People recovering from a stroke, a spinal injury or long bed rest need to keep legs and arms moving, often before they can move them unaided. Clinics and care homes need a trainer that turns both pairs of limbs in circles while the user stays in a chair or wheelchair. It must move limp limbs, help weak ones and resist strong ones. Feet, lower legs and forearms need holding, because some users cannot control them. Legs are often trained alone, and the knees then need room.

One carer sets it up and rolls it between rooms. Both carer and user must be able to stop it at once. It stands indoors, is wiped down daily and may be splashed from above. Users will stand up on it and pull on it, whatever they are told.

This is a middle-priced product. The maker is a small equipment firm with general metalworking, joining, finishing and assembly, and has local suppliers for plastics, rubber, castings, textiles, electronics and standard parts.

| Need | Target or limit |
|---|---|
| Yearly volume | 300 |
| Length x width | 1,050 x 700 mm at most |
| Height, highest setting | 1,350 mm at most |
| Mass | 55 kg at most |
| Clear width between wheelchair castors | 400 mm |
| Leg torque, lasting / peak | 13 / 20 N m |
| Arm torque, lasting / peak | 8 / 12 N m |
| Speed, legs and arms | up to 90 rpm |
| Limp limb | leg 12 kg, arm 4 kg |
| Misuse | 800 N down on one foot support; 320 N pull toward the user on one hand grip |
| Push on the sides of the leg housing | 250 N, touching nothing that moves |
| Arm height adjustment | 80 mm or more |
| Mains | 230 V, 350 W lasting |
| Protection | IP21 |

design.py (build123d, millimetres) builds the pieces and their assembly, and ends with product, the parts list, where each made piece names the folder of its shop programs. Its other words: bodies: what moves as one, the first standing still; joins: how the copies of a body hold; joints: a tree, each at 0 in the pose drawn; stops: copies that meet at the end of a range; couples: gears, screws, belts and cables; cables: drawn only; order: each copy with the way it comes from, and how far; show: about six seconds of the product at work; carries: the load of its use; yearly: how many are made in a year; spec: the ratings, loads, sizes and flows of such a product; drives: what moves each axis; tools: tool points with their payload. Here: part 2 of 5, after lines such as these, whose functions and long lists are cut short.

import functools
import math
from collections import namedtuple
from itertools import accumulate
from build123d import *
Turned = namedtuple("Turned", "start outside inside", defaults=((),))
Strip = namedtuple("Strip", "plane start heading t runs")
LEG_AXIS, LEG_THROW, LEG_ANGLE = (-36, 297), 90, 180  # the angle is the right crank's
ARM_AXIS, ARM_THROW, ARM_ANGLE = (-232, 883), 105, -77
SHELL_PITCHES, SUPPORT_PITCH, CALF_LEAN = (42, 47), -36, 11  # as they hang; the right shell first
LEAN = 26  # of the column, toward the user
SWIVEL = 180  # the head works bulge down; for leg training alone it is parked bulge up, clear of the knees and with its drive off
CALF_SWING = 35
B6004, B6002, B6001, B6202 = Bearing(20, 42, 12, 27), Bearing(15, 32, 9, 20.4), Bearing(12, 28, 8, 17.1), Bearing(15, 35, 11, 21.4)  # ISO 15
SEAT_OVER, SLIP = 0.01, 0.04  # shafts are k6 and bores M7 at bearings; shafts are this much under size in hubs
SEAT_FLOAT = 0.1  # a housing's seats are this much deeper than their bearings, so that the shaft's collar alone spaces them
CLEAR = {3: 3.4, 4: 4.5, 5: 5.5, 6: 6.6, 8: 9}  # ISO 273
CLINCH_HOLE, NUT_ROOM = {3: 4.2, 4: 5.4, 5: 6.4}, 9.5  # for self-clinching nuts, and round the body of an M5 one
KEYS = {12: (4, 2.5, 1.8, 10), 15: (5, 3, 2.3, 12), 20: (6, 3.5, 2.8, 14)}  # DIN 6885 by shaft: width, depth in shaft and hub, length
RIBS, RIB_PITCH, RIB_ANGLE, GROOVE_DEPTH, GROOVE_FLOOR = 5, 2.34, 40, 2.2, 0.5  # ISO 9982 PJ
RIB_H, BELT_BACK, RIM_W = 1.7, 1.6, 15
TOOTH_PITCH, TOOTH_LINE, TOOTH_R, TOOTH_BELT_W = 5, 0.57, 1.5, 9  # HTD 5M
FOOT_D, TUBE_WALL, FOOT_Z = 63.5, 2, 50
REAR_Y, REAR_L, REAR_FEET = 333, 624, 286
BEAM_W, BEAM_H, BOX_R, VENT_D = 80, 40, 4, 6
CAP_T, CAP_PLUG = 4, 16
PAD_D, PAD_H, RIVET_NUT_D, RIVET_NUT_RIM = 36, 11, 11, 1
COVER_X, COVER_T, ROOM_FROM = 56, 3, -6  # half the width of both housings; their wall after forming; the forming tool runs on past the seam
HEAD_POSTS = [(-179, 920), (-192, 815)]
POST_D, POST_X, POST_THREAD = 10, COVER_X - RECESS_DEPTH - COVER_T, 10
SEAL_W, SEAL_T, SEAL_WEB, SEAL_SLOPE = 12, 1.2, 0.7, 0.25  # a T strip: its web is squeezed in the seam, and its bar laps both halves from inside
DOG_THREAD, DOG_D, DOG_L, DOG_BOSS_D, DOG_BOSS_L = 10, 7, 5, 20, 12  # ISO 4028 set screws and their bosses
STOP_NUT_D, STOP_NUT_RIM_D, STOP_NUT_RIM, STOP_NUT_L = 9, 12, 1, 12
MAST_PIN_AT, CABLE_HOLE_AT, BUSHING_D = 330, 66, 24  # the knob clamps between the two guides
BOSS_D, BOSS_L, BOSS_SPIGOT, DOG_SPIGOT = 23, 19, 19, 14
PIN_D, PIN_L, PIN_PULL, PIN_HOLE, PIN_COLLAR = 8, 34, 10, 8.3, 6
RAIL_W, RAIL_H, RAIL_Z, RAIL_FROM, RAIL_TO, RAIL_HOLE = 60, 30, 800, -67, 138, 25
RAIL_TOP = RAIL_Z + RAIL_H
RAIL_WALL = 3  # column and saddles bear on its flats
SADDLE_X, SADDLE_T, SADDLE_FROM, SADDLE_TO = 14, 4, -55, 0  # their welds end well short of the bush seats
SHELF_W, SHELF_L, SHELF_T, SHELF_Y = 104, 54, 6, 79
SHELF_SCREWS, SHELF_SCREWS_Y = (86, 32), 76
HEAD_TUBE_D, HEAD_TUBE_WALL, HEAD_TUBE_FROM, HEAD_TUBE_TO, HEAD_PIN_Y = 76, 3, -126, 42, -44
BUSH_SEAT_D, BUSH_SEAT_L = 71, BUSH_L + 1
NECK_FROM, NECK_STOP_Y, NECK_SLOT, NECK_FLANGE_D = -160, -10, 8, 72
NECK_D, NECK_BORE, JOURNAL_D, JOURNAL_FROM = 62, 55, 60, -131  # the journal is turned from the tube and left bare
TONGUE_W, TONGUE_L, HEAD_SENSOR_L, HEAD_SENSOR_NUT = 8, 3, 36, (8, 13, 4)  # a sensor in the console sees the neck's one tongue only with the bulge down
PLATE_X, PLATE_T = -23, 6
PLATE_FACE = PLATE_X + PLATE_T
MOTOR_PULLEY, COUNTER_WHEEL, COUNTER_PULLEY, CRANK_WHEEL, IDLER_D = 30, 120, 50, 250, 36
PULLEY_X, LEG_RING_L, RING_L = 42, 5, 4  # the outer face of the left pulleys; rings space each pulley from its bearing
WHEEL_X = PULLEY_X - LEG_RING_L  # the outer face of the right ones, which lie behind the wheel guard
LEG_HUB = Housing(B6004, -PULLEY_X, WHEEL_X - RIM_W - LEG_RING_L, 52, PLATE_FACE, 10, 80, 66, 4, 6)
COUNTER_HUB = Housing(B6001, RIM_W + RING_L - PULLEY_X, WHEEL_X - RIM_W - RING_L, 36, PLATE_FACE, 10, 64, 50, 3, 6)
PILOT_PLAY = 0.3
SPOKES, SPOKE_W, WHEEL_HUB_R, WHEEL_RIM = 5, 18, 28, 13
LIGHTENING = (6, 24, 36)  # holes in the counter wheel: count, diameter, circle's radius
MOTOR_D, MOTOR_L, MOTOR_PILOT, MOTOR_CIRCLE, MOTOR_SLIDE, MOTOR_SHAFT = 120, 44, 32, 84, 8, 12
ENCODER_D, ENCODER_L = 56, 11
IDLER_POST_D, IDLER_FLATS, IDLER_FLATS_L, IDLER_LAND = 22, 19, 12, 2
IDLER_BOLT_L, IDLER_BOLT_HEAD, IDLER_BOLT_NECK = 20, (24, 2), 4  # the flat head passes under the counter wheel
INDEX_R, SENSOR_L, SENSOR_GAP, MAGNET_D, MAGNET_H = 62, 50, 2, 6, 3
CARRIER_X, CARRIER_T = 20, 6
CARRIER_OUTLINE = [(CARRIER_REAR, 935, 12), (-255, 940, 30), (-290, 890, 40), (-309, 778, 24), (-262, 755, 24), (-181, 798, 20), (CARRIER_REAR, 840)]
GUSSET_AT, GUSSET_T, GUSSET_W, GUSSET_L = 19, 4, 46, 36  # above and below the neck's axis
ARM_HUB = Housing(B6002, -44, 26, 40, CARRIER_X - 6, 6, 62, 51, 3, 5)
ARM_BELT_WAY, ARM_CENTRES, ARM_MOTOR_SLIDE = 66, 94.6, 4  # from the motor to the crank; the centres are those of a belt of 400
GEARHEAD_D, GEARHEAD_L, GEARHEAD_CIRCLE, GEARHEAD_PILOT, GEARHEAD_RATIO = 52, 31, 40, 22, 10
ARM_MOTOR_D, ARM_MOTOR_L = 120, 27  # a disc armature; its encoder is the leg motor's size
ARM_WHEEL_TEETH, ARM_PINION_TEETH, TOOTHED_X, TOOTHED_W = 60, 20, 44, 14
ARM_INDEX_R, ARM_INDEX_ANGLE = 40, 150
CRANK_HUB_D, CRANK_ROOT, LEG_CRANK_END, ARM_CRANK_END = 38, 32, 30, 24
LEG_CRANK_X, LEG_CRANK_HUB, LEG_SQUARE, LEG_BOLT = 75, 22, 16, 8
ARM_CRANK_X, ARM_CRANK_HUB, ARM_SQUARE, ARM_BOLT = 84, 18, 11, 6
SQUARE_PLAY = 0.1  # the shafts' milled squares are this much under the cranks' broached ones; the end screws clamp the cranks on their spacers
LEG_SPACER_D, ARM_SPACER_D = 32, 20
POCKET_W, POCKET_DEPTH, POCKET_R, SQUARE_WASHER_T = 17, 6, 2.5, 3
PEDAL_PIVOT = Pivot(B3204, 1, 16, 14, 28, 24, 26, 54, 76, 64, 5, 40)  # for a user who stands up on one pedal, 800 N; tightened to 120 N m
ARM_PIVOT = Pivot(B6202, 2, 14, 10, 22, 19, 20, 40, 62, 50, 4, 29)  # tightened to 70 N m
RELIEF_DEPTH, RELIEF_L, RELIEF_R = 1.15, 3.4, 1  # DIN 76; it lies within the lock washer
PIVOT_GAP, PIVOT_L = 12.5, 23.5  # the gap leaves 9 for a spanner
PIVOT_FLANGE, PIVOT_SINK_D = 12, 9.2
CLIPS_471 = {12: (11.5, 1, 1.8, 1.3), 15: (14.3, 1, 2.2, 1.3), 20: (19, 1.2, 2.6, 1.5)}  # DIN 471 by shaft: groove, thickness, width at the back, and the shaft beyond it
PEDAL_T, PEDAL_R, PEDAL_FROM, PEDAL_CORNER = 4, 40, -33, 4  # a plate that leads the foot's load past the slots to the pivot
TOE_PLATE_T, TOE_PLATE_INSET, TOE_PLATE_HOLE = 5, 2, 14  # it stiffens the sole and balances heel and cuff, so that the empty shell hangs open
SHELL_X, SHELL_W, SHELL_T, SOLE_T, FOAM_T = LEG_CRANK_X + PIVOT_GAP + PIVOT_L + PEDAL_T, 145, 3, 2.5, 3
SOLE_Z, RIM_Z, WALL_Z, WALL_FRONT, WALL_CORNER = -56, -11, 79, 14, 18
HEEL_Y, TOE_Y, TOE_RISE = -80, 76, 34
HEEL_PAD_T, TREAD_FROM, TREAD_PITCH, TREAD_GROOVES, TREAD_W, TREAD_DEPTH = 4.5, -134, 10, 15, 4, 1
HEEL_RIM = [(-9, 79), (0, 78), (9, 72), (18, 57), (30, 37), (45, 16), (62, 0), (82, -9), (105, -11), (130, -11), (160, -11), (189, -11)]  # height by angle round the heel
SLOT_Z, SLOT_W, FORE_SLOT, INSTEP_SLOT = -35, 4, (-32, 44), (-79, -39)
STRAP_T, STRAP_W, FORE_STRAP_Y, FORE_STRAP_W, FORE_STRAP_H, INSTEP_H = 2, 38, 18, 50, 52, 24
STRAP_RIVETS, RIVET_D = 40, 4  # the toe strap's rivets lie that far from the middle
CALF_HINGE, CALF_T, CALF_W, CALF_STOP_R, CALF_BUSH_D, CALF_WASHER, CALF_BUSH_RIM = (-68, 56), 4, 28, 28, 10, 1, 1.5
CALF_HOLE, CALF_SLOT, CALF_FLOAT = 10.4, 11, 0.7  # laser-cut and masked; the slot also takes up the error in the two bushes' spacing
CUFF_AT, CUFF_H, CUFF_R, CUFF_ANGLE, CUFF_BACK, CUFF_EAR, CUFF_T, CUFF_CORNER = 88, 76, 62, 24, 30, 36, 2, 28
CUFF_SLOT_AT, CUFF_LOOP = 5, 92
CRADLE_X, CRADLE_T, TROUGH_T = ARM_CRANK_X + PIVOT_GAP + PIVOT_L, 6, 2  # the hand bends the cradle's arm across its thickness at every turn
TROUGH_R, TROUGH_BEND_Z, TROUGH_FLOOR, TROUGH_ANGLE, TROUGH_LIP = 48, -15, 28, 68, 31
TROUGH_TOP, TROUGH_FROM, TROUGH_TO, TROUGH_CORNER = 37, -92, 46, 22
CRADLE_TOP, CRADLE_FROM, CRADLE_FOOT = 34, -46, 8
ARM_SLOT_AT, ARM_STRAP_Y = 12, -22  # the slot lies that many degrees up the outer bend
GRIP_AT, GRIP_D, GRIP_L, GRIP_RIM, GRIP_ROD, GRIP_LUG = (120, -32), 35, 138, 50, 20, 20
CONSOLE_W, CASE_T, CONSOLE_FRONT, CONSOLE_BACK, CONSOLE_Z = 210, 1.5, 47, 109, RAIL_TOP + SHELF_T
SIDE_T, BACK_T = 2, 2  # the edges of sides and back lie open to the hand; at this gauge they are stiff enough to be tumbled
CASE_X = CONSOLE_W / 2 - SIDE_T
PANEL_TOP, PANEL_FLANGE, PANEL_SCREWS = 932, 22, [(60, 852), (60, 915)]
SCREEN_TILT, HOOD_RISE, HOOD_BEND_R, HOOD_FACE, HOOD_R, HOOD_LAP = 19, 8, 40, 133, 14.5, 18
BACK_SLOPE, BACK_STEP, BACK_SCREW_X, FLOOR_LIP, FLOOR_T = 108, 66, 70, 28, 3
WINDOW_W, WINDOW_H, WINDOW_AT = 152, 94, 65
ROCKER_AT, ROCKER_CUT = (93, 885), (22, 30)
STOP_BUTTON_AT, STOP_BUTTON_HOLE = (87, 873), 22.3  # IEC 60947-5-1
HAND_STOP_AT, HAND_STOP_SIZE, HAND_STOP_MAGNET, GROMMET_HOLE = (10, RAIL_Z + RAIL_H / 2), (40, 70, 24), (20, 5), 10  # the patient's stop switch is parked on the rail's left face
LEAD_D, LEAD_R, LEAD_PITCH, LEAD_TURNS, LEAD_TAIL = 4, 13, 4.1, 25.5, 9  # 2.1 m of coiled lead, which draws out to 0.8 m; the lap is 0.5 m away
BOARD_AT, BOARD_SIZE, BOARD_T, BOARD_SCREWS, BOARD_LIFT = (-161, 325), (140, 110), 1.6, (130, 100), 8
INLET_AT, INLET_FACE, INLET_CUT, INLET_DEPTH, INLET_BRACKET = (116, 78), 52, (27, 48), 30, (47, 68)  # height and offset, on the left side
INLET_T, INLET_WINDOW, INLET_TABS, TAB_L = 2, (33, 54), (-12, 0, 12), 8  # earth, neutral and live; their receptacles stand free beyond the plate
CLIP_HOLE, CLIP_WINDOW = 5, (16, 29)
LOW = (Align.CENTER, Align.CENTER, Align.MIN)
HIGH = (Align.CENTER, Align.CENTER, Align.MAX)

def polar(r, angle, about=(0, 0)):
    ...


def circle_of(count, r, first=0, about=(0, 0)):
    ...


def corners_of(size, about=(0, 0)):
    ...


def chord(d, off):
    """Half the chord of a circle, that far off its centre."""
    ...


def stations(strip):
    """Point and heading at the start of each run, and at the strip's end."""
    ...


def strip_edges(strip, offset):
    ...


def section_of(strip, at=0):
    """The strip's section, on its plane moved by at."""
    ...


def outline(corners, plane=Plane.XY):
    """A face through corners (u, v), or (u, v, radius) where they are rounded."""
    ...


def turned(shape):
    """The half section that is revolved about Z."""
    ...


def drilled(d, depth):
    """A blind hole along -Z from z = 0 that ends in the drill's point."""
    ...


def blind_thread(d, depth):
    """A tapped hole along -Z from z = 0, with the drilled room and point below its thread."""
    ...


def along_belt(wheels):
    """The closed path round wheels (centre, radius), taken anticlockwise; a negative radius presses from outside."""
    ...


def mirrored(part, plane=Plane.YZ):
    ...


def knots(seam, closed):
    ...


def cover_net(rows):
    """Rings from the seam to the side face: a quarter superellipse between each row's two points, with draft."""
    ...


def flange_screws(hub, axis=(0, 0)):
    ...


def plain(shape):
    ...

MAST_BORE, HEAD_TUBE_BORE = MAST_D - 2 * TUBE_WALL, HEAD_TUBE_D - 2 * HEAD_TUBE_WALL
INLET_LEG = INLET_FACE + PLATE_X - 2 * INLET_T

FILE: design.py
INLET_STRIP = Strip(Plane.XY, (INLET_BRACKET[0] / 2, -INLET_LEG - 2 * INLET_T), 90, INLET_T, [INLET_LEG, (90, INLET_T), INLET_BRACKET[0] - 4 * INLET_T, (90, INLET_T), INLET_LEG])


def make_inlet_bracket():  # stands on the drive plate's left face
    with BuildPart() as bracket:
        extrude(section_of(INLET_STRIP), INLET_BRACKET[1] / 2, dir=(0, 0, 1), both=True)
        with BuildSketch(Plane.XZ):
            Rectangle(*INLET_CUT)
        extrude(amount=INLET_T, mode=Mode.SUBTRACT)
    return bracket.part


# ---------------------------------------------------------------- rail and head tube
COLUMN_TOP_Y = REAR_Y - (RAIL_Z - FOOT_Z) * math.tan(math.radians(LEAN))
RAIL_HOLES = [(COLUMN_TOP_Y, -1, BUSHING_D), (SHELF_Y, 1, RAIL_HOLE)]


def make_rail():
    with BuildPart() as rail:
        with BuildSketch(Plane.XZ.offset(-RAIL_TO)):
            RectangleRounded(RAIL_W, RAIL_H, BOX_R)
            RectangleRounded(RAIL_W - 2 * RAIL_WALL, RAIL_H - 2 * RAIL_WALL, BOX_R - RAIL_WALL, mode=Mode.SUBTRACT)
        extrude(amount=RAIL_TO - RAIL_FROM)
        for y, way, d in RAIL_HOLES:  # for the leads
            with Locations((0, y, way * RAIL_H / 2)):
                Cylinder(d / 2, RAIL_H, mode=Mode.SUBTRACT)
    return rail.part


SADDLE_H = ARM_AXIS[1] - chord(HEAD_TUBE_D, SADDLE_X) - RAIL_TOP


def make_saddle():
    with BuildPart() as saddle:
        with BuildSketch():
            Polygon((SADDLE_FROM, 0), (SADDLE_TO, 0), (SADDLE_TO, SADDLE_H), (SADDLE_FROM + 8, SADDLE_H), align=None)
        extrude(amount=SADDLE_T)
    return saddle.part


def make_shelf():
    with BuildPart() as shelf:
        with BuildSketch():
            RectangleRounded(SHELF_W, SHELF_L, 6)
            Circle(RAIL_HOLE / 2, mode=Mode.SUBTRACT)
            with Locations(corners_of(SHELF_SCREWS, (0, SHELF_SCREWS_Y - SHELF_Y))):
                Circle(CLEAR[4] / 2, mode=Mode.SUBTRACT)
        extrude(amount=SHELF_T)
    return shelf.part


HEAD_TUBE_L = HEAD_TUBE_TO - HEAD_TUBE_FROM
HEAD_TUBE = Turned(HEAD_TUBE_FROM, [(HEAD_TUBE_D, HEAD_TUBE_L)], [(BUSH_SEAT_D, BUSH_SEAT_L), (HEAD_TUBE_BORE, HEAD_TUBE_L - 2 * BUSH_SEAT_L), (BUSH_SEAT_D, BUSH_SEAT_L)])


def make_head_tube():
    """Z is the product's y and Y points down, as on the neck."""
    with BuildPart() as tube:
        revolve(turned(HEAD_TUBE), Axis.Z)
        with Locations(Plane.YZ.offset(HEAD_TUBE_D / 2) * Pos(0, HEAD_PIN_Y)):
            Hole(BOSS_SPIGOT / 2, HEAD_TUBE_D / 4)
        with Locations(Plane.ZY.offset(HEAD_TUBE_D / 2) * Pos(NECK_STOP_Y, 0)):
            Hole(DOG_SPIGOT / 2, HEAD_TUBE_D / 4)
    return tube.part


SWIVEL_HOLES, NECK_TO = (0, -SWIVEL), HEAD_TUBE_TO + TONGUE_L
NECK_SHAPE = Turned(NECK_FROM, [(NECK_D, JOURNAL_FROM - NECK_FROM), (JOURNAL_D, NECK_TO - JOURNAL_FROM)], [(NECK_BORE, NECK_TO - NECK_FROM)])


def make_neck():
    with BuildPart() as neck:
        revolve(Rot(0, 0, 90) * turned(NECK_SHAPE), Axis.Z)
        with BuildSketch(Plane.XY.offset(HEAD_TUBE_TO)):  # leaves the tongue, on top
            Circle(NECK_D)
            Rectangle(TONGUE_W, 2 * NECK_D, align=(Align.CENTER, Align.MAX), mode=Mode.SUBTRACT)
        extrude(amount=TONGUE_L, mode=Mode.SUBTRACT)
        with Locations([Rot(0, 0, angle) * Plane.YZ.offset(JOURNAL_D / 2).location * Pos(0, HEAD_PIN_Y) for angle in SWIVEL_HOLES]):
            Hole(PIN_HOLE / 2, JOURNAL_D / 4)
        with Locations((0, -DOG_D / 2, NECK_STOP_Y)):  # the stop screw's dog runs through half a turn here
            Box(2 * NECK_D, NECK_D, NECK_SLOT, align=(Align.CENTER, Align.MIN, Align.CENTER), mode=Mode.SUBTRACT)
    return neck.part


def make_neck_flange():
    with BuildPart() as flange:
        with BuildSketch():
            Circle(NECK_FLANGE_D / 2)
            Circle(BUSHING_D / 2, mode=Mode.SUBTRACT)
        extrude(amount=CARRIER_T)
    return flange.part


def make_gusset():  # ties the carrier to the neck's flange
    with BuildPart() as gusset:
        with BuildSketch():
            Polygon((0, 0), (-GUSSET_W, 0), (-GUSSET_W, -GUSSET_T), (-GUSSET_T, -GUSSET_L), (0, -GUSSET_L), align=None)
        extrude(amount=GUSSET_T)
    return gusset.part


ARM_MOTOR_AXIS = polar(-ARM_CENTRES, ARM_BELT_WAY, ARM_AXIS)
ARM_MOTOR_SCREWS = circle_of(4, GEARHEAD_CIRCLE / 2, ARM_BELT_WAY + 45, ARM_MOTOR_AXIS)
ARM_SENSOR_AT = polar(ARM_INDEX_R, ARM_INDEX_ANGLE, ARM_AXIS)
CARRIER_TAPS = {5: flange_screws(ARM_HUB, ARM_AXIS), 6: [ARM_SENSOR_AT]}


def make_carrier():
    with BuildPart() as carrier:
        with BuildSketch():
            add(outline(CARRIER_OUTLINE))
            with Locations(ARM_AXIS):
                Circle((ARM_HUB.d + PILOT_PLAY) / 2, mode=Mode.SUBTRACT)
            with Locations(ARM_MOTOR_AXIS):
                SlotCenterToCenter(ARM_MOTOR_SLIDE, GEARHEAD_PILOT + PILOT_PLAY, ARM_BELT_WAY, mode=Mode.SUBTRACT)
            with Locations(ARM_MOTOR_SCREWS):
                SlotCenterToCenter(ARM_MOTOR_SLIDE, CLEAR[4], ARM_BELT_WAY, mode=Mode.SUBTRACT)
            with Locations(HEAD_POSTS):
                Circle(POST_D / 2 + 0.1, mode=Mode.SUBTRACT)
            for d, places in CARRIER_TAPS.items():
                with Locations(places):
                    Circle(d / 2, mode=Mode.SUBTRACT)
        extrude(amount=CARRIER_T)
    return carrier.part


# ---------------------------------------------------------------- housings, shafts and pulleys; Z is the product's x
def housing_shape(hub):
    seat, after = (hub.bearing.d - SEAT_OVER, hub.bearing.width + SEAT_FLOAT), hub.end - hub.flange_at - hub.flange_t
    return Turned(hub.start, [(hub.d, hub.flange_at - hub.start), (hub.flange_d, hub.flange_t), (hub.d, after)], [seat, (hub.bearing.d - 5, hub.end - hub.start - 2 * seat[1]), seat])


def housing(hub):
    with BuildPart() as part:
        revolve(turned(housing_shape(hub)), Axis.Z)
        with Locations([(*at, hub.flange_at) for at in flange_screws(hub)]):
            Cylinder(CLEAR[hub.screw] / 2, hub.flange_t, align=LOW, mode=Mode.SUBTRACT)
    return part.part


def make_leg_housing():
    return housing(LEG_HUB)


def make_counter_housing():
    return housing(COUNTER_HUB)


def make_arm_housing():
    return housing(ARM_HUB)


def shaft_shape(hub, end):
    """A collar between the two bearing seats; hubs and spacers slip on outside them."""
    bore, seat = hub.bearing.bore, (hub.bearing.bore + SEAT_OVER, hub.bearing.width)
    return Turned(-end, [(bore - SLIP, end + hub.start), seat, (bore + 4, hub.end - hub.start - 2 * seat[1]), seat, (bore - SLIP, end - hub.end)])


def keyseat(d):
    width, depth, _, length = KEYS[d]
    ends = [((0, way * (length - width) / 2), width / 2) for way in (-1, 1)]
    return Solid.extrude(Plane.YZ.offset(d / 2 - depth) * Face(Wire(along_belt(ends))), (width, 0, 0))


def keyway(d):
    width, _, depth, _ = KEYS[d]
    return Solid.make_box(d / 2 + depth, width, 200, Plane((0, -width / 2, -100)))


# end, the keys' middles, end screw, its thread's depth, square and where that begins
Shaft = namedtuple("Shaft", "hub end keys screw thread square square_from", defaults=(0, 0))
LEG_SHAFT = Shaft(LEG_HUB, LEG_CRANK_X - 1, [WHEEL_X - RIM_W / 2], LEG_BOLT, 20, LEG_SQUARE, LEG_CRANK_X - LEG_CRANK_HUB - 1)
ARM_SHAFT = Shaft(ARM_HUB, ARM_CRANK_X - POCKET_DEPTH - 1, [TOOTHED_X - TOOTHED_W / 2], ARM_BOLT, 16, ARM_SQUARE, ARM_CRANK_X - ARM_CRANK_HUB - 1)
COUNTER_X, COUNTER_HALF = (COUNTER_HUB.start + COUNTER_HUB.end) / 2, (COUNTER_HUB.end - COUNTER_HUB.start) / 2  # this shaft is alike at both ends, and is drawn about its middle
COUNTER_END = COUNTER_HALF + RING_L + RIM_W - 0.5
COUNTERSHAFT = Shaft(COUNTER_HUB._replace(start=-COUNTER_HALF, end=COUNTER_HALF), COUNTER_END, [way * (COUNTER_END - RIM_W / 2) for way in (-1, 1)], 5, 10)


def shaft(s):
    with BuildPart() as part:
        revolve(turned(shaft_shape(s.hub, s.end)), Axis.Z)
        with Locations([(0, 0, z) for z in s.keys]):
            add(keyseat(s.hub.bearing.bore), mode=Mode.SUBTRACT)
        for end in (Plane.XY, Plane.YX):
            with Locations(end.offset(s.end)):
                add(blind_thread(s.screw, s.thread), mode=Mode.SUBTRACT)
            if s.square:
                with BuildSketch(end.offset(s.square_from)):
                    Circle(s.hub.bearing.bore)
                    Rectangle(s.square - SQUARE_PLAY, s.square - SQUARE_PLAY, mode=Mode.SUBTRACT)
                extrude(amount=s.end, mode=Mode.SUBTRACT)
    return part.part


def make_leg_shaft():
    return shaft(LEG_SHAFT)


def make_arm_shaft():
    return shaft(ARM_SHAFT)


def make_countershaft():
    return shaft(COUNTERSHAFT)


RIB_PLACES = [(k - (RIBS - 1) / 2) * RIB_PITCH for k in range(RIBS)]
RIB_SLOPE = math.tan(math.radians(RIB_ANGLE / 2))


def pulley_shape(d, bore):
    """Z runs from the outer face inward."""
    return Turned(0, [(d, RIM_W)], [(bore, RIM_W)])


def ring_shape(bearing, length):
    """It bears on the inner ring alone."""
    return Turned(0, [(bearing.ring - 0.6, length)], [(bearing.bore, length)])


CRANK_WHEEL_SHAPE, MOTOR_PULLEY_SHAPE = pulley_shape(CRANK_WHEEL, B6004.bore), pulley_shape(MOTOR_PULLEY, MOTOR_SHAFT)
COUNTER_WHEEL_SHAPE, COUNTER_PULLEY_SHAPE = pulley_shape(COUNTER_WHEEL, B6001.bore), pulley_shape(COUNTER_PULLEY, B6001.bore)
LEG_RING, COUNTER_RING, ARM_RING = ring_shape(B6004, LEG_RING_L), ring_shape(B6001, RING_L), ring_shape(B6002, TOOTHED_X - TOOTHED_W - ARM_HUB.end)


def make_leg_ring():
    return plain(LEG_RING)


def make_counter_ring():
    return plain(COUNTER_RING)


def make_arm_ring():
    return plain(ARM_RING)


def ribbed_pulley(shape):
    r, mouth = shape.outside[0][0] / 2, GROOVE_FLOOR / 2 + (GROOVE_DEPTH + 0.2) * RIB_SLOPE
    with BuildPart() as pulley:
        revolve(turned(shape), Axis.Z)
        with BuildSketch(Plane.XZ):
            with Locations([(r, RIM_W / 2 + z) for z in RIB_PLACES]):
                Polygon((0.2, -mouth), (0.2, mouth), (-GROOVE_DEPTH, GROOVE_FLOOR / 2), (-GROOVE_DEPTH, -GROOVE_FLOOR / 2), align=None)
        revolve(axis=Axis.Z, mode=Mode.SUBTRACT)
        add(keyway(shape.inside[0][0]), mode=Mode.SUBTRACT)
    return pulley.part


def wheel_windows():
    with BuildSketch() as windows:
        Circle(CRANK_WHEEL / 2 - WHEEL_RIM)
        Circle(WHEEL_HUB_R, mode=Mode.SUBTRACT)
        with PolarLocations(CRANK_WHEEL / 4, SPOKES):
            Rectangle(CRANK_WHEEL / 2, SPOKE_W, mode=Mode.SUBTRACT)
        fillet(windows.vertices(), 7)
    return windows.sketch


def make_crank_wheel():
    with BuildPart() as wheel:
        add(ribbed_pulley(CRANK_WHEEL_SHAPE))
        extrude(wheel_windows(), RIM_W, dir=(0, 0, 1), mode=Mode.SUBTRACT)
        with Locations((INDEX_R, 0, RIM_W)):  # for the index magnet
            add(drilled(MAGNET_D + 0.1, MAGNET_H), mode=Mode.SUBTRACT)
    return wheel.part


def make_counter_wheel():
    count, d, r = LIGHTENING
    with BuildPart() as wheel:
        add(ribbed_pulley(COUNTER_WHEEL_SHAPE))
        with PolarLocations(r, count):
            Hole(d / 2)
    return wheel.part


def make_counter_pulley():
    return ribbed_pulley(COUNTER_PULLEY_SHAPE)


def make_motor_pulley():
    return ribbed_pulley(MOTOR_PULLEY_SHAPE)


def clip_seat(bore):
    groove, t, _, beyond = CLIPS_471[bore]
    return [(groove, t + 0.1), (bore - SLIP, beyond)]


IDLER_L, IDLER_SEAT = 2 * B6001.width + IDLER_LAND, (B6001.d - SEAT_OVER, B6001.width)
IDLER_FROM = WHEEL_X - 0.5 - IDLER_L
IDLER = Turned(0, [(IDLER_D, IDLER_L)], [IDLER_SEAT, (B6001.d - 5, IDLER_LAND), IDLER_SEAT])
IDLER_POST = Turned(PLATE_FACE, [(IDLER_POST_D, IDLER_FROM - PLATE_FACE - 2), (B6001.ring - 1.1, 2), (B6001.bore + SEAT_OVER, IDLER_L), *clip_seat(B6001.bore)])
LEG_SPACER_L, ARM_SPACER_L = LEG_CRANK_X - LEG_CRANK_HUB - PULLEY_X, ARM_CRANK_X - ARM_CRANK_HUB - TOOTHED_X
LEG_SPACER = Turned(0, [(B6004.ring - 0.6, 2), (LEG_SPACER_D, LEG_SPACER_L - 2)], [(B6004.bore, LEG_SPACER_L)])
ARM_SPACER = Turned(0, [(ARM_SPACER_D, ARM_SPACER_L)], [(B6002.bore, ARM_SPACER_L)])


def make_idler():
    return plain(IDLER)


def make_idler_post():
    with BuildPart() as post:
        revolve(turned(IDLER_POST), Axis.Z)
        with Locations(Plane.YX.offset(-PLATE_FACE)):
            add(blind_thread(8, 16), mode=Mode.SUBTRACT)
        with Locations([(0, way * IDLER_FLATS, PLATE_FACE) for way in (-1, 1)]):  # a spanner screws it down on its bolt
            Box(IDLER_POST_D, IDLER_FLATS, IDLER_FLATS_L, align=LOW, mode=Mode.SUBTRACT)
    return post.part


def make_leg_spacer():
    return plain(LEG_SPACER)


def make_arm_spacer():
    return plain(ARM_SPACER)


# ---------------------------------------------------------------- cranks and pivots; Z points outward
def crank(throw, end, hub, square, pivot, pocket=False):
    with BuildPart() as part:
        extrude(Face(Wire(along_belt([((0, 0), CRANK_ROOT / 2), ((throw, 0), end / 2)]))), pivot.crank_t, dir=(0, 0, -1))
        Cylinder(CRANK_HUB_D / 2, hub, align=HIGH)
        fillet(part.edges().filter_by(Axis.Z).filter_by(lambda e: 0 < e.center().X < CRANK_HUB_D / 2 and abs(e.center().Y) > 1), 12)
        Box(square, square, hub, align=HIGH, mode=Mode.SUBTRACT)
        with Locations((throw, 0)):  # tapped for the pivot's axle
            Hole(pivot.thread / 2)
        if pocket:
            with BuildSketch():
                RectangleRounded(POCKET_W, POCKET_W, POCKET_R)
            extrude(amount=-POCKET_DEPTH, mode=Mode.SUBTRACT)
    return part.part


def make_leg_crank():
    return crank(LEG_THROW, LEG_CRANK_END, LEG_CRANK_HUB, LEG_SQUARE, PEDAL_PIVOT)


def make_arm_crank():
    return crank(ARM_THROW, ARM_CRANK_END, ARM_CRANK_HUB, ARM_SQUARE, ARM_PIVOT, pocket=True)


def make_square_washer():
    with BuildPart() as washer:
        with BuildSketch():
            RectangleRounded(POCKET_W - 0.6, POCKET_W - 0.6, POCKET_R)
            Circle(CLEAR[ARM_BOLT] / 2, mode=Mode.SUBTRACT)
        extrude(amount=SQUARE_WASHER_T)
    return washer.part


AXLE_COLLAR_L = PIVOT_GAP - RELIEF_L


def seat_of(pivot):
    """The length that the bearings take, and that of the hub's lip before them."""
    return pivot.count * pivot.bearing.width, PIVOT_L - pivot.count * pivot.bearing.width


def axle_shape(pivot):
    (seat, lip), bore = seat_of(pivot), pivot.bearing.bore
    return Turned(-pivot.crank_t, [(pivot.thread, pivot.crank_t + RELIEF_L), (pivot.collar, AXLE_COLLAR_L), (pivot.shoulder, lip), (bore + SEAT_OVER, seat), *clip_seat(bore)])


def hub_shape(pivot):
    seat, lip = seat_of(pivot)
    return Turned(0, [(pivot.boss_d, PIVOT_L - PIVOT_FLANGE), (pivot.d, PIVOT_FLANGE)], [(pivot.window, lip), (pivot.bearing.d - SEAT_OVER, seat)])


def pivot_screws(pivot):
    return circle_of(3, pivot.circle / 2, 90)


PEDAL_SCREWS, PIVOT_SCREWS = pivot_screws(PEDAL_PIVOT), pivot_screws(ARM_PIVOT)


def pivot_axle(pivot):
    r = pivot.thread / 2
    with BuildPart() as axle:
        revolve(turned(axle_shape(pivot)), Axis.Z)
        relief = [(r + 1, -1), (r - RELIEF_DEPTH, RELIEF_DEPTH, RELIEF_R), (r - RELIEF_DEPTH, RELIEF_L, RELIEF_R), (r + 1, RELIEF_L)]
        revolve(outline(relief, Plane.XZ), Axis.Z, mode=Mode.SUBTRACT)
        with Locations([(0, way * pivot.flats, RELIEF_L) for way in (-1, 1)]):  # spanner flats
            Box(pivot.collar, pivot.flats, AXLE_COLLAR_L + seat_of(pivot)[1], align=LOW, mode=Mode.SUBTRACT)
    return axle.part


def pivot_hub(pivot):
    with BuildPart() as hub:
        revolve(turned(hub_shape(pivot)), Axis.Z)
        with Locations([(*at, PIVOT_L - PIVOT_FLANGE) for at in pivot_screws(pivot)]):
            Cylinder(CLEAR[5] / 2, PIVOT_FLANGE, align=LOW, mode=Mode.SUBTRACT)
            Cylinder(PIVOT_SINK_D / 2, pivot.sink, align=LOW, mode=Mode.SUBTRACT)
    return hub.part


def make_pedal_axle():
    return pivot_axle(PEDAL_PIVOT)


def make_pedal_hub():
    return pivot_hub(PEDAL_PIVOT)


def make_stub_axle():
    return pivot_axle(ARM_PIVOT)


def make_pivot_hub():
    return pivot_hub(ARM_PIVOT)


# ---------------------------------------------------------------- foot shell
SHELL_MIDDLE = SHELL_X + SHELL_W / 2
CALF_STOP = polar(CALF_STOP_R, -90, CALF_HINGE)
SHELL_NUTS = [*PEDAL_SCREWS, CALF_HINGE, CALF_STOP]


def shell_strip(inset, t):
    return Strip(Plane.XY, (SHELL_X + inset, TOE_Y), -90, t, [TOE_Y - HEEL_Y, (180, SHELL_W / 2 - inset - t), TOE_Y - HEEL_Y])


SHELL_WALL, SHELL_LINER = shell_strip(0, SHELL_T), shell_strip(SHELL_T, FOAM_T)


def above_heel():
    """All that lies above the rim round the heel; the rim is square to the wall everywhere."""
    rim = Edge.make_spline(HEEL_RIM)
    rows = [rim @ (k / 40) for k in range(41)]
    rails = [Edge.make_spline([(*polar(SHELL_W / 2 + off, 180 + p.X, (SHELL_MIDDLE, HEEL_Y)), p.Y) for p in rows], parameters=list(range(41))) for off in (-10, 4)]
    return Solid.extrude(Face.make_surface_from_curves(*rails), (0, 0, 2 * WALL_Z))

def shell_side(strip):
    """A wall that is tall at the ankle and low outside the foot, with slots for the straps."""
    x = strip.start[0]
    with BuildPart() as side:
        extrude(section_of(strip, SOLE_Z), WALL_Z + 5 - SOLE_Z, dir=(0, 0, 1))
        top = WALL_Z + 10
        inner = [(TOE_Y + 1, SOLE_Z + 6), (TOE_Y + 1, top), (HEEL_Y, top), (HEEL_Y, HEEL_RIM[1][1]), (WALL_FRONT, HEEL_RIM[1][1], WALL_CORNER)]
        outer = [(TOE_Y + 5, SOLE_Z), (TOE_Y + 5, top), (HEEL_Y, top), (HEEL_Y, RIM_Z), (TOE_Y - 1, RIM_Z, WALL_CORNER), (TOE_Y - 1, SOLE_Z)]
        for corners, way in ((inner, -1), (outer, 1)):
            extrude(outline(corners, Plane.YZ.offset(SHELL_MIDDLE)), SHELL_W, dir=(way, 0, 0), mode=Mode.SUBTRACT)
        add(above_heel().split(Plane.XZ.offset(-HEEL_Y)), mode=Mode.SUBTRACT)
        with BuildSketch(Plane.YZ.offset(x)):
            with Locations((sum(FORE_SLOT) / 2, SLOT_Z)):
                SlotOverall(FORE_SLOT[1] - FORE_SLOT[0], SLOT_W)
            with Locations((sum(INSTEP_SLOT) / 2, SLOT_Z)):
                RectangleRounded(INSTEP_SLOT[1] - INSTEP_SLOT[0], SLOT_W, 1)
        extrude(amount=SHELL_W, mode=Mode.SUBTRACT)
    return side.part


@functools.cache
def make_shell_wall_right():
    with BuildPart() as wall:
        add(shell_side(SHELL_WALL))
        with BuildSketch(Plane.YZ.offset(SHELL_X)):
            with Locations(SHELL_NUTS):
                Circle(CLINCH_HOLE[5] / 2)
        extrude(amount=SHELL_T, mode=Mode.SUBTRACT)
    return wall.part


def make_shell_wall_left():
    return mirrored(make_shell_wall_right())


@functools.cache
def make_shell_liner_right():
    with BuildPart() as liner:
        add(shell_side(SHELL_LINER))
        with BuildSketch(Plane.YZ.offset(SHELL_X + SHELL_T)):
            with Locations(SHELL_NUTS):
                Circle(NUT_ROOM / 2)
        extrude(amount=FOAM_T, mode=Mode.SUBTRACT)
    return liner.part


def make_shell_liner_left():
    return mirrored(make_shell_liner_right())


def sole(inset, toe_inset, t):
    r, toe = SHELL_W / 2 - inset, TOE_Y + TOE_RISE - toe_inset
    with BuildPart() as part:
        with BuildSketch():
            with BuildLine():
                ThreePointArc((-r, HEEL_Y), (0, HEEL_Y - r), (r, HEEL_Y))
                Line((r, HEEL_Y), (r, TOE_Y))
                ThreePointArc((r, TOE_Y), (0, toe), (-r, TOE_Y))
                Line((-r, TOE_Y), (-r, HEEL_Y))
            make_face()
        extrude(amount=t, dir=(0, 0, 1))
    return part.part


RIVETS = [(way * STRAP_RIVETS, FORE_STRAP_Y + FORE_STRAP_W / 2) for way in (-1, 1)]


def make_sole():
    with BuildPart() as plate:
        add(sole(0, 0, SOLE_T))
        with Locations(RIVETS):
            Hole(RIVET_D / 2 + 0.1)
    return plate.part


TOE_PLATE_Z = SOLE_Z - SOLE_T - TOE_PLATE_T


def make_toe_plate():
    with BuildPart() as plate:
        add(sole(TOE_PLATE_INSET, TOE_PLATE_INSET + 1, TOE_PLATE_T))
        split(bisect_by=Plane.ZX.offset(PEDAL_FROM))
        with Locations(RIVETS):
            Hole(TOE_PLATE_HOLE / 2)
    return plate.part


def make_pedal_plate():
    """X, Y, Z are the shell's y, z, x."""
    feet = [((y, TOE_PLATE_Z + PEDAL_CORNER), PEDAL_CORNER) for y in (PEDAL_FROM + PEDAL_CORNER, TOE_Y - PEDAL_CORNER)]
    with BuildPart() as plate:
        with BuildSketch():
            add(Face(Wire(along_belt([((0, 0), PEDAL_R), *feet]))))
            Circle(PEDAL_PIVOT.window / 2, mode=Mode.SUBTRACT)
            with Locations(PEDAL_SCREWS):
                Circle(CLEAR[5] / 2, mode=Mode.SUBTRACT)
        extrude(amount=PEDAL_T)
    return plate.part


def pad(y, keep, thick):
    """The toe strap lies on the sole between the two pads."""
    with BuildPart() as part:
        add(sole(SHELL_T + FOAM_T, 2, thick))
        split(bisect_by=Plane.ZX.offset(y), keep=keep)
    return part.part


def make_heel_pad():
    with BuildPart() as part:
        add(pad(FORE_STRAP_Y, Keep.BOTTOM, HEEL_PAD_T))
        with BuildSketch(Plane.YZ):  # the tread
            with Locations([(TREAD_FROM + k * TREAD_PITCH, HEEL_PAD_T) for k in range(TREAD_GROOVES)]):
                Trapezoid(TREAD_W, TREAD_DEPTH, 60, rotation=180, align=(Align.CENTER, Align.MIN))
        extrude(amount=SHELL_W, both=True, mode=Mode.SUBTRACT)
    return part.part


def make_toe_pad():
    return pad(FORE_STRAP_Y + FORE_STRAP_W, Keep.TOP, FOAM_T)


def make_calf_bar():
    """X, Y, Z are the shell's y, z, x, from the hinge."""
    first, reach = -90 - CALF_LEAN, CUFF_AT + CUFF_H / 2 - 8
    short = math.degrees(((CALF_SLOT - CALF_BUSH_D) / 2 - 0.1) / CALF_STOP_R)  # the slot's ends are the stops
    stops = [polar(CALF_STOP_R, first + short), polar(CALF_STOP_R, first + CALF_SWING - short)]
    with BuildPart() as bar:
        with BuildSketch():
            SlotCenterPoint((0, (reach - CALF_W / 2) / 2), (0, 0), CALF_W)
            add(Face(Wire(along_belt([((0, 0), CALF_W / 2 - 1), (stops[0], 12), (stops[1], 12)]))))
            Circle(CALF_HOLE / 2, mode=Mode.SUBTRACT)
            SlotArc(Edge.make_three_point_arc(stops[0], polar(CALF_STOP_R, first + CALF_SWING / 2), stops[1]), CALF_SLOT, mode=Mode.SUBTRACT)
        extrude(amount=CALF_T)
    return bar.part


HINGE_BUSH_L = CALF_WASHER + CALF_T + CALF_FLOAT
HINGE_BUSH = Turned(0, [(CALF_BUSH_D, HINGE_BUSH_L), (16, CALF_BUSH_RIM)], [(5.2, HINGE_BUSH_L + CALF_BUSH_RIM)])


def make_hinge_bush():
    return plain(HINGE_BUSH)


def cuff_strip(inset, t):
    """X runs from the cuff's back toward the calf, Z along the shin."""
    bend = (CUFF_ANGLE, CUFF_R + CUFF_T - inset - t)
    (x, y), _ = stations(Strip(Plane.XY, (inset, 0), -90, t, [CUFF_BACK / 2, bend, CUFF_EAR]))[-1]
    return Strip(Plane.XY, (x, -y), -90 - CUFF_ANGLE, t, [CUFF_EAR, bend, CUFF_BACK, bend, CUFF_EAR])


CUFF, CUFF_LINER = cuff_strip(0, CUFF_T), cuff_strip(CUFF_T, FOAM_T)


def on_cuff(along, out):
    """A point that far along the cuff's ear at -Y and that far outside it."""
    at, heading = stations(CUFF)[4]
    return polar(out, heading - 90, polar(along, heading, at))


def cuff(strip):
    with BuildPart() as part:
        extrude(section_of(strip), CUFF_H / 2, dir=(0, 0, 1), both=True)
        fillet([e for e in part.edges() if abs(e.length - strip.t) < 0.01 and abs(e.center().Y) > strip.start[1] - strip.t], CUFF_CORNER)
        x, y = on_cuff(CUFF_SLOT_AT, 0)
        with Locations(Pos(x, y) * Rot(0, 0, CUFF_ANGLE), Pos(x, -y) * Rot(0, 0, -CUFF_ANGLE)):
            Box(20, SLOT_W, STRAP_W + 2, mode=Mode.SUBTRACT)
    return part.part


def make_cuff():
    return cuff(CUFF)


def make_cuff_liner():
    return cuff(CUFF_LINER)


# ---------------------------------------------------------------- forearm support
def trough_strip(inset, t):
    r = TROUGH_R + TROUGH_T - inset - t
    return Strip(Plane.XZ, (CRADLE_X + CRADLE_T + inset, TROUGH_TOP), -90, t, [TROUGH_TOP - TROUGH_BEND_Z, (90, r), TROUGH_FLOOR, (TROUGH_ANGLE, r), TROUGH_LIP])


TROUGH, TROUGH_LINER = trough_strip(0, TROUGH_T), trough_strip(TROUGH_T, FOAM_T)
CRADLE = Strip(Plane.XZ, (CRADLE_X, CRADLE_TOP), -90, CRADLE_T, [CRADLE_TOP - TROUGH_BEND_Z, (90, TROUGH_R + TROUGH_T), CRADLE_FOOT])
FLOOR_X, FLOOR_Z = stations(TROUGH)[2][0]


def trough(strip):
    with BuildPart() as part:
        extrude(section_of(strip, -TROUGH_FROM), TROUGH_TO - TROUGH_FROM, dir=(0, 1, 0))
        fillet([e for e in part.edges() if abs(e.length - strip.t) < 0.01 and e.center().Z > TROUGH_BEND_Z + 1], TROUGH_CORNER)
        with Locations(Pos(FLOOR_X + TROUGH_FLOOR, ARM_STRAP_Y + STRAP_W / 2, TROUGH_BEND_Z) * Rot(0, -ARM_SLOT_AT, 0) * Pos(0, 0, -TROUGH_R)):
            Box(SLOT_W, STRAP_W + 2, 20, mode=Mode.SUBTRACT)
    return part.part


def make_trough_right():
    with BuildPart() as part:
        add(trough(TROUGH))
        with BuildSketch(Plane.YZ.offset(CRADLE_X)):  # clear of the cradle's nuts
            with Locations(PIVOT_SCREWS):
                Circle(NUT_ROOM / 2)
        extrude(amount=CRADLE_T + TROUGH_T, mode=Mode.SUBTRACT)
    return part.part


def make_trough_left():
    return mirrored(make_trough_right())


def make_trough_liner_right():
    return trough(TROUGH_LINER)


def make_trough_liner_left():
    return mirrored(make_trough_liner_right())


def make_cradle_right():
    (y, z), waist = GRIP_AT, TROUGH_BEND_Z + 4
    with BuildPart() as cradle:
        extrude(section_of(CRADLE, -CRADLE_FROM), TROUGH_TO - CRADLE_FROM, dir=(0, 1, 0))
        fillet(cradle.edges().filter_by(Axis.X).group_by(Axis.Z)[-1].sort_by(Axis.Y)[0], 14)
        with BuildSketch(Plane.YZ.offset(CRADLE_X)):  # the arm that carries the grip
            add(outline([(TROUGH_TO, waist), (y - 38, waist, 14), (y - 14, z - GRIP_LUG, 16), (y + GRIP_LUG + 2, z - GRIP_LUG, 18), (y - 4, CRADLE_TOP, 26), (TROUGH_TO, CRADLE_TOP)]))
        extrude(amount=CRADLE_T, dir=(1, 0, 0))
        with BuildSketch(Plane.YZ.offset(CRADLE_X)):
            Circle(ARM_PIVOT.window / 2)
            with Locations(PIVOT_SCREWS):
                Circle(CLINCH_HOLE[5] / 2)
        extrude(amount=CRADLE_T, mode=Mode.SUBTRACT)
    return cradle.part


def make_cradle_left():
    return mirrored(make_cradle_right())


GRIP_FROM, GRIP_BORE = 4, 0.97 * GRIP_ROD
GRIP_TUBE_L = GRIP_FROM + GRIP_L - 6


def make_grip_tube():
    with BuildPart() as tube:
        with BuildSketch():
            Circle(GRIP_ROD / 2)
            Circle(GRIP_ROD / 2 - TUBE_WALL, mode=Mode.SUBTRACT)
        extrude(amount=GRIP_TUBE_L)
    return tube.part


# ---------------------------------------------------------------- console
HOOD = Strip(Plane.YZ, (CONSOLE_FRONT + CASE_T, PANEL_TOP), 90, CASE_T, [HOOD_RISE, (-SCREEN_TILT, HOOD_BEND_R), HOOD_FACE, (-180, HOOD_R), HOOD_LAP])


def on_strip(strip, run, along, out=0):
    """The plane of a flat of a strip that lies on Plane.YZ, that far along it; its Z looks out through the sheet."""
    at, heading = stations(strip)[run]
    return Plane((0, *polar(out, heading + 90, polar(along, heading, at))), x_dir=(1, 0, 0), z_dir=(0, *polar(1, heading + 90)))


BACK_HEADING = 270 - SCREEN_TILT
BACK_START = tuple(on_strip(HOOD, 4, 1, CASE_T).origin)[1:]


def back_strip():
    """Down the slope behind the screen, out by a step to the case's full depth, and down to the floor."""
    def runs(step, drop):
        return Strip(Plane.YZ, BACK_START, BACK_HEADING, BACK_T, [BACK_SLOPE, (BACK_STEP, BACK_T), step, (SCREEN_TILT - BACK_STEP, BACK_T), drop])

    step = (CONSOLE_BACK - stations(runs(0, 0))[-1][0][0]) / polar(1, BACK_HEADING + BACK_STEP)[0]
    return runs(step, stations(runs(step, 0))[-1][0][1] - CONSOLE_Z)


BACK = back_strip()
FLOOR = Strip(Plane.YZ, (CONSOLE_FRONT, CONSOLE_Z), 0, FLOOR_T, [CONSOLE_BACK - CONSOLE_FRONT - 2 * FLOOR_T, (90, FLOOR_T), FLOOR_LIP - 2 * FLOOR_T])
PANEL = Strip(Plane.XY, (-CASE_X, CONSOLE_FRONT + PANEL_FLANGE), -90, CASE_T, [PANEL_FLANGE - 2 * CASE_T, (90, CASE_T), 2 * CASE_X - 4 * CASE_T, (90, CASE_T), PANEL_FLANGE - 2 * CASE_T])
SCREEN = on_strip(HOOD, 2, WINDOW_AT)  # the hood's inner face, at the window's middle
LAP_SCREWS = [on_strip(HOOD, 4, HOOD_LAP / 2 + 1) * Pos(x, 0) for x in (-BACK_SCREW_X, BACK_SCREW_X)]
LIP_SCREWS = [Location(Plane((x, CONSOLE_BACK - FLOOR_T, CONSOLE_Z + FLOOR_LIP - 9), z_dir=(0, 1, 0))) for x in (-BACK_SCREW_X, BACK_SCREW_X)]


def make_hood():
    with BuildPart() as hood:
        extrude(section_of(HOOD), CASE_X, dir=(1, 0, 0), both=True)
        with BuildSketch(SCREEN):
            RectangleRounded(WINDOW_W, WINDOW_H, 1)
        extrude(amount=CASE_T, mode=Mode.SUBTRACT)
        with Locations(LAP_SCREWS):
            Cylinder(CLINCH_HOLE[3] / 2, CASE_T, align=LOW, mode=Mode.SUBTRACT)
    return hood.part


def console_side():
    """X, Y are the product's y, z."""
    front, rear = strip_edges(HOOD, CASE_T)[:4], strip_edges(BACK, 0)
    corner = (CONSOLE_FRONT, CONSOLE_Z)
    return Face(Wire([*front, Edge.make_line(front[-1] @ 1, BACK_START), *rear, Edge.make_line(rear[-1] @ 1, corner), Edge.make_line(corner, front[0] @ 0)]))


def make_console_side_right():
    with BuildPart() as side:
        extrude(console_side(), SIDE_T, dir=(0, 0, 1))
        with Locations(PANEL_SCREWS):
            Hole(CLEAR[3] / 2)
        with Locations(ROCKER_AT):
            Box(*ROCKER_CUT, SIDE_T, align=LOW, mode=Mode.SUBTRACT)
    return side.part


def make_console_side_left():
    with BuildPart() as side:
        extrude(console_side(), SIDE_T, dir=(0, 0, 1))
        with Locations(PANEL_SCREWS):
            Hole(CLEAR[3] / 2)
        with Locations(STOP_BUTTON_AT):
            Hole(STOP_BUTTON_HOLE / 2)
    return side.part


def make_console_floor():
    with BuildPart() as floor:
        extrude(section_of(FLOOR), CASE_X, dir=(1, 0, 0), both=True)
        with BuildSketch(Plane.XY.offset(CONSOLE_Z)):
            with Locations((0, SHELF_Y)):
                Circle(BUSHING_D / 2)
            with Locations(corners_of(SHELF_SCREWS, (0, SHELF_SCREWS_Y))):
                Circle(CLINCH_HOLE[4] / 2)
        extrude(amount=FLOOR_T, mode=Mode.SUBTRACT)
        with Locations(LIP_SCREWS):
            Cylinder(CLINCH_HOLE[3] / 2, FLOOR_T, align=LOW, mode=Mode.SUBTRACT)
    return floor.part


HEAD_SENSOR_Z = ARM_AXIS[1] + (JOURNAL_D + NECK_BORE) / 4


def make_console_panel():
    low = CONSOLE_Z + FLOOR_T + 0.3
    with BuildPart() as panel:
        extrude(section_of(PANEL, low), PANEL_TOP - 0.3 - low, dir=(0, 0, 1))
        with BuildSketch(Plane.XZ.offset(-CONSOLE_FRONT)):  # for the leads to the arm drive and for the head's sensor
            with Locations((0, ARM_AXIS[1])):
                Circle(BUSHING_D / 2)
            with Locations((0, HEAD_SENSOR_Z)):
                Circle(RIVET_NUT_D / 2)
        extrude(amount=-CASE_T, mode=Mode.SUBTRACT)
        with BuildSketch(Plane.YZ):
            with Locations(PANEL_SCREWS):
                Circle(CLINCH_HOLE[3] / 2)
        extrude(amount=CASE_X, both=True, mode=Mode.SUBTRACT)
    return panel.part


def make_console_back():
    with BuildPart() as back:
        extrude(section_of(BACK), CONSOLE_W / 2, dir=(1, 0, 0), both=True)
        with Locations(LAP_SCREWS + LIP_SCREWS):
            Cylinder(CLEAR[3] / 2, FLOOR_T + BACK_T, align=LOW, mode=Mode.SUBTRACT)
    return back.part


def make_controller():  # the bare board
    with BuildPart() as board:
        with BuildSketch():
            Rectangle(*BOARD_SIZE)
            with Locations(corners_of(BOARD_SCREWS)):
                Circle(1.6, mode=Mode.SUBTRACT)
        extrude(amount=BOARD_T)
    return board.part


# ---------------------------------------------------------------- standard parts and bought units
HEADS = {"ISO4762": {5: (8.5, 5), 6: (10, 6), 8: (13, 8)}, "ISO7380": {4: (7.6, 2.2), 5: (9.5, 2.75), 6: (10.5, 3.3), 8: (14, 4.4)}, "ISO7045": {3: (5.6, 2.4), 4: (8, 3.1)}}
NUTS = {"ISO4035 M8": (8, 13, 4), "ISO4035 M6": (6, 10, 3.2), "ISO4032 M8": (8, 13, 6.8), "ISO4032 M3": (3, 5.5, 2.4)}
WASHERS = {
    "ISO7089 M4": (4.3, 9, 0.8), "ISO7089 M6": (6.4, 12, 1.6), "heavy washer DIN 7349 M5": (5.3, 15, 2),
    "heavy washer DIN 7349 M8": (8.4, 21, 4), "toothed lock washer DIN 6797 M4": (4.3, 8, 0.5), "nylon washer 10.2 x 18 x 1": (10.2, 18, CALF_WASHER),
    "wedge-locking washer pair M14": (15.2, 23, RELIEF_L), "wedge-locking washer pair M16": (17, 25.4, RELIEF_L),
}


@functools.cache
def screw(name):
    kind, size = name.split()
    d, length = map(float, size.lstrip("M").split("x"))
    if kind == "ISO10642":
        return sunk_screw(d, length)
    across, high = HEADS[kind][d]
    with BuildPart() as part:
        Cylinder(across / 2, high, align=LOW)
        fillet(part.edges().sort_by(Axis.Z)[-1], high * (0.1 if kind == "ISO4762" else 0.75))
        Cylinder(d / 2, length, align=HIGH)
        with BuildSketch(Plane.XY.offset(high)):
            if kind in ("ISO4762", "ISO7380"):
                RegularPolygon(d * (0.48 if kind == "ISO4762" else 0.36), 6)
            else:
                Rectangle(0.9 * d, 0.2 * d)
                Rectangle(0.2 * d, 0.9 * d)
        extrude(amount=-0.55 * high, mode=Mode.SUBTRACT)
    return part.part


def sunk_screw(d, length):
    """ISO 10642; the head's face lies at z = 0."""
    r = 1.12 * d
    with BuildPart() as part:
        revolve(outline([(0, 0), (r, 0), (d / 2, d / 2 - r), (d / 2, -length), (0, -length)], Plane.XZ), Axis.Z)
        with BuildSketch():
            RegularPolygon(0.36 * d, 6)
        extrude(amount=-0.4 * d, mode=Mode.SUBTRACT)
    return part.part


def ring(bore, d, width, start=0):
    with BuildPart() as part:
        with BuildSketch(Plane.XY.offset(start)):
            Circle(d / 2)
            Circle(bore / 2, mode=Mode.SUBTRACT)
        extrude(amount=width)
    return part.part


def nut(d, flats, high):
    with BuildPart() as part:
        with BuildSketch():
            RegularPolygon(flats / 2, 6, major_radius=False)
            Circle(d / 2, mode=Mode.SUBTRACT)
        extrude(amount=high)
    return part.part


def bearing_rings(b):
    return ring(b.bore, b.ring, b.width), ring(b.ring + 0.1, b.d, b.width)


def clinch_nut(d):
    across, high = {3: (6.3, 1.5), 4: (7.9, 2), 5: (8.7, 2)}[d]
    with BuildPart() as part:
        Cylinder(across / 2, high, align=LOW)
        Cylinder(CLINCH_HOLE[d] / 2, 0.9, align=HIGH)
        Hole(d / 2)
    return part.part


def circlip(shaft):
    groove, t, width, _ = CLIPS_471[shaft]
    with BuildPart() as clip:
        with BuildSketch():
            with Locations((0.4, 0)):
                Circle(groove / 2 + width - 0.4)
            Circle(groove / 2, mode=Mode.SUBTRACT)
            Rectangle(shaft, 1.5, align=(Align.MAX, Align.CENTER), mode=Mode.SUBTRACT)
        extrude(amount=t)
    return clip.part


def dog_screw(length):
    """The dog's tip lies at z = 0."""
    with BuildPart() as part:
        revolve(turned(Turned(0, [(DOG_D, DOG_L), (DOG_THREAD, length - DOG_L)])), Axis.Z)
        with BuildSketch(Plane.XY.offset(length)):
            RegularPolygon(DOG_THREAD / 4, 6, major_radius=False)
        extrude(amount=-6, mode=Mode.SUBTRACT)
    return part.part


def rivet(grip):
    with BuildPart() as part:
        revolve(outline([(0, 2.4), (3.5, 2.4, 2.3), (3.5, 0), (RIVET_D / 2, 0), (RIVET_D / 2, -grip), (3.5, -grip), (3.5, -grip - 2.4, 2.3), (0, -grip - 2.4)], Plane.XZ), Axis.Z)
    return part.part


def idler_bolt():
    with BuildPart() as bolt:
        Cylinder(IDLER_BOLT_HEAD[0] / 2, IDLER_BOLT_HEAD[1], align=LOW)
        Box(8, 8, IDLER_BOLT_NECK, align=HIGH)
        Cylinder(4, IDLER_BOLT_L, align=HIGH)
    return bolt.part


def seam_seal(rows, closed, run):
    """X, Y, Z are the product's y, z, x."""
    points = cover_net(rows)[0]
    seam = Edge.make_spline(points, periodic=closed, parameters=knots(points, closed))
    path = seam.trim(run[0] / seam.length, run[1] / seam.length)
    across = Plane(path @ 0, x_dir=(path % 0).cross(Vector(0, 0, 1)), z_dir=path % 0)
    wing = COVER_T + SEAL_SLOPE * SEAL_W / 2
    half = [(0.5, SEAL_WEB / 2), (COVER_T + 0.1, SEAL_WEB / 2), (wing, SEAL_W / 2), (wing + SEAL_T, SEAL_W / 2)]
    with BuildPart() as seal:
        sweep(outline([*half, (COVER_T + SEAL_T, 0), *[(u, -v) for u, v in half[::-1]]], across), path)
    return seal.part


def key(d):
    with BuildPart() as part:
        add(keyseat(d))
    return part.part


RIB_GRIP = 0.06  # by which the ribs of plugs and push-in parts stand into their holes


def end_cap():
    with BuildPart() as cap:
        Cylinder(FOOT_D / 2, CAP_T, align=LOW)
        fillet(cap.edges().sort_by(Axis.Z)[-1], 2)
        Cylinder((FOOT_D + RIB_GRIP) / 2 - TUBE_WALL, CAP_PLUG, align=HIGH)
        Cylinder(FOOT_D / 2 - 2 * TUBE_WALL, CAP_PLUG, align=HIGH, mode=Mode.SUBTRACT)
    return cap.part


def rail_plug():
    with BuildPart() as plug:
        with BuildSketch(Plane.XY.offset(1)):
            RectangleRounded(RAIL_W - 2 * RAIL_WALL + RIB_GRIP, RAIL_H - 2 * RAIL_WALL + RIB_GRIP, BOX_R - RAIL_WALL)
        extrude(amount=-13)
        with Locations((0, 0, -2)):
            Box(RAIL_W - 2 * RAIL_WALL - 4, RAIL_H - 2 * RAIL_WALL - 4, 10, align=HIGH, mode=Mode.SUBTRACT)
    return plug.part


FOOT_STUD, RIVET_NUT_L = 25, 15
RIVET_NUT = Turned(-RIVET_NUT_RIM, [(15, RIVET_NUT_RIM), (RIVET_NUT_D, RIVET_NUT_L)], [(8, RIVET_NUT_RIM + RIVET_NUT_L)])


STOP_NUT = Turned(-STOP_NUT_L, [(STOP_NUT_D, STOP_NUT_L), (STOP_NUT_RIM_D, STOP_NUT_RIM)], [(6, STOP_NUT_L + STOP_NUT_RIM)])
GROMMET = Turned(-COVER_T - 2, [(GROMMET_HOLE + 2, 2), (GROMMET_HOLE, COVER_T), (GROMMET_HOLE + 3, 2)], [(LEAD_D, COVER_T + 4)])


BUSHING = Turned(-11.5, [(BUSHING_D + RIB_GRIP, 11.5), (BUSHING_D + 4, 1.5)], [(BUSHING_D - 3, 13)])


def cable_clip():
    """The cables run through it along X."""
    with BuildPart() as clip:
        with BuildSketch(Plane.YZ):
            with Locations((0, CLIP_WINDOW[1] / 2 + 2)):
                Rectangle(CLIP_WINDOW[0] + 4, CLIP_WINDOW[1] + 4)
                RectangleRounded(*CLIP_WINDOW, 2, mode=Mode.SUBTRACT)
        extrude(amount=3, both=True)
        Cylinder(CLIP_HOLE / 2 - 0.1, PLATE_T, align=HIGH)
        with Locations((0, 0, -PLATE_T)):  # the arrowhead, split so that it springs out behind the plate
            Cone(CLIP_HOLE / 2 - 0.8, CLIP_HOLE / 2 + 0.4, 3, align=HIGH)
        Box(CLIP_HOLE + 1, 1.4, PLATE_T + 3, align=HIGH, mode=Mode.SUBTRACT)
    return clip.part


def cable_tie():
    with BuildPart() as tie:
        with BuildSketch():
            SlotOverall(22, 8)
            with Locations((13, 0)):  # its head
                Rectangle(6, 5)
            SlotOverall(20, 6, mode=Mode.SUBTRACT)
        extrude(amount=3.6)
    return tie.part


def latches(width, behind):
    """The two barbs of a snap-in unit that wide along Y, which spring out behind a panel."""
    return [Solid.extrude(outline([(way * (width / 2 - 1), -behind), (way * (width / 2 + 0.6), -behind), (way * (width / 2 - 1), -behind - 8)], Plane.YZ.offset(-4)), (8, 0, 0)) for way in (-1, 1)]


def levelling_foot():
    with BuildPart() as foot:
        Cylinder(PAD_D / 2, PAD_H, align=LOW)
        fillet(foot.edges().filter_by(GeomType.CIRCLE), 2.5)
        Cylinder(4, PAD_H + FOOT_STUD, align=LOW)
    return foot.part


def ribbed_belt(wheels):
    """Its ribs lie in the grooves; Z is across it."""
    path = Wire(along_belt(wheels))
    root, tip = (GROOVE_FLOOR / 2 + (GROOVE_DEPTH - deep) * RIB_SLOPE - 0.01 for deep in (0, RIB_H))
    ribs = [p for z in RIB_PLACES for p in ((0, z - root), (-RIB_H, z - tip), (-RIB_H, z + tip), (0, z + root))]
    half, start = RIBS * RIB_PITCH / 2, along_belt(wheels)[0]
    across = Plane(start @ 0, x_dir=(start % 0).cross(Vector(0, 0, 1)), z_dir=-(start % 0))
    with BuildPart() as belt:
        sweep(outline([(BELT_BACK, half), (BELT_BACK, -half), (0, -half), *ribs, (0, half)], across), path)
    return belt.part


def tooth_radius(teeth):
    return teeth * TOOTH_PITCH / (2 * math.pi) - TOOTH_LINE


def toothed_belt():
    wheels = [(ARM_MOTOR_AXIS, tooth_radius(ARM_PINION_TEETH)), (ARM_AXIS, tooth_radius(ARM_WHEEL_TEETH))]
    with BuildPart() as belt:
        with BuildSketch():
            add(Face(Wire(along_belt([(at, r + BELT_BACK) for at, r in wheels]))))
            add(Face(Wire(along_belt(wheels))), mode=Mode.SUBTRACT)
            for span in along_belt(wheels)[::2]:  # teeth are drawn on the free spans only
                with Locations([span @ (at / span.length) for at in range(15, int(span.length) - 15, TOOTH_PITCH)]):
                    Circle(TOOTH_R - 0.1)
        extrude(amount=TOOTH_BELT_W / 2, both=True)
    return belt.part


def toothed_pulley(teeth, bore, flanged=False):
    r = tooth_radius(teeth)
    with BuildPart() as pulley:
        with BuildSketch():
            Circle(r)
            with PolarLocations(r - 0.5, teeth):
                Circle(TOOTH_R, mode=Mode.SUBTRACT)
        extrude(amount=TOOTHED_W)
        if flanged:
            with Locations((0, 0, 0), (0, 0, TOOTHED_W - 1)):
                Cylinder(r + 3, 1, align=LOW)
        Hole(bore / 2)
        add(keyway(bore), mode=Mode.SUBTRACT)
    return pulley.part


SHAFT_SHOULDER, SHAFT_INSIDE, MOTOR_THREAD, SOCKET = 10, 20, 12, (8, 12, 10)
LEG_MOTOR_END, ARM_MOTOR_END = PULLEY_X + PLATE_FACE - 0.5, TOOTHED_X - CARRIER_X - 0.5
MOTOR_KEY_AT = SHAFT_SHOULDER + 7
LEG_SOCKETS = [(MOTOR_D / 2, 120, -MOTOR_L / 2), (ENCODER_D / 2, 70, -MOTOR_L - ENCODER_L / 2)]  # radius, angle and z of the power and encoder sockets
ARM_SOCKETS = [(ARM_MOTOR_D / 2, -33, -GEARHEAD_L - ARM_MOTOR_L / 2), (ENCODER_D / 2, -33, -GEARHEAD_L - ARM_MOTOR_L - ENCODER_L / 2)]


def motor_case(steps, pilot, circle, d, sockets):
    """The mounting face lies at z = 0 and the shaft points to +Z."""
    with BuildPart() as case:
        revolve(turned(Turned(-sum(length for _, length in steps), [*steps, (pilot, 3)])), Axis.Z)
        Cylinder(7.6, 2 * SHAFT_INSIDE, mode=Mode.SUBTRACT)
        with PolarLocations(circle / 2, 4, 45):
            Cylinder(d / 2, MOTOR_THREAD, align=HIGH, mode=Mode.SUBTRACT)
        with Locations([Rot(0, 0, angle) * Pos(r + SOCKET[0] / 2 - 1, 0, z) for r, angle, z in sockets]):
            Box(*SOCKET)
    return case.part
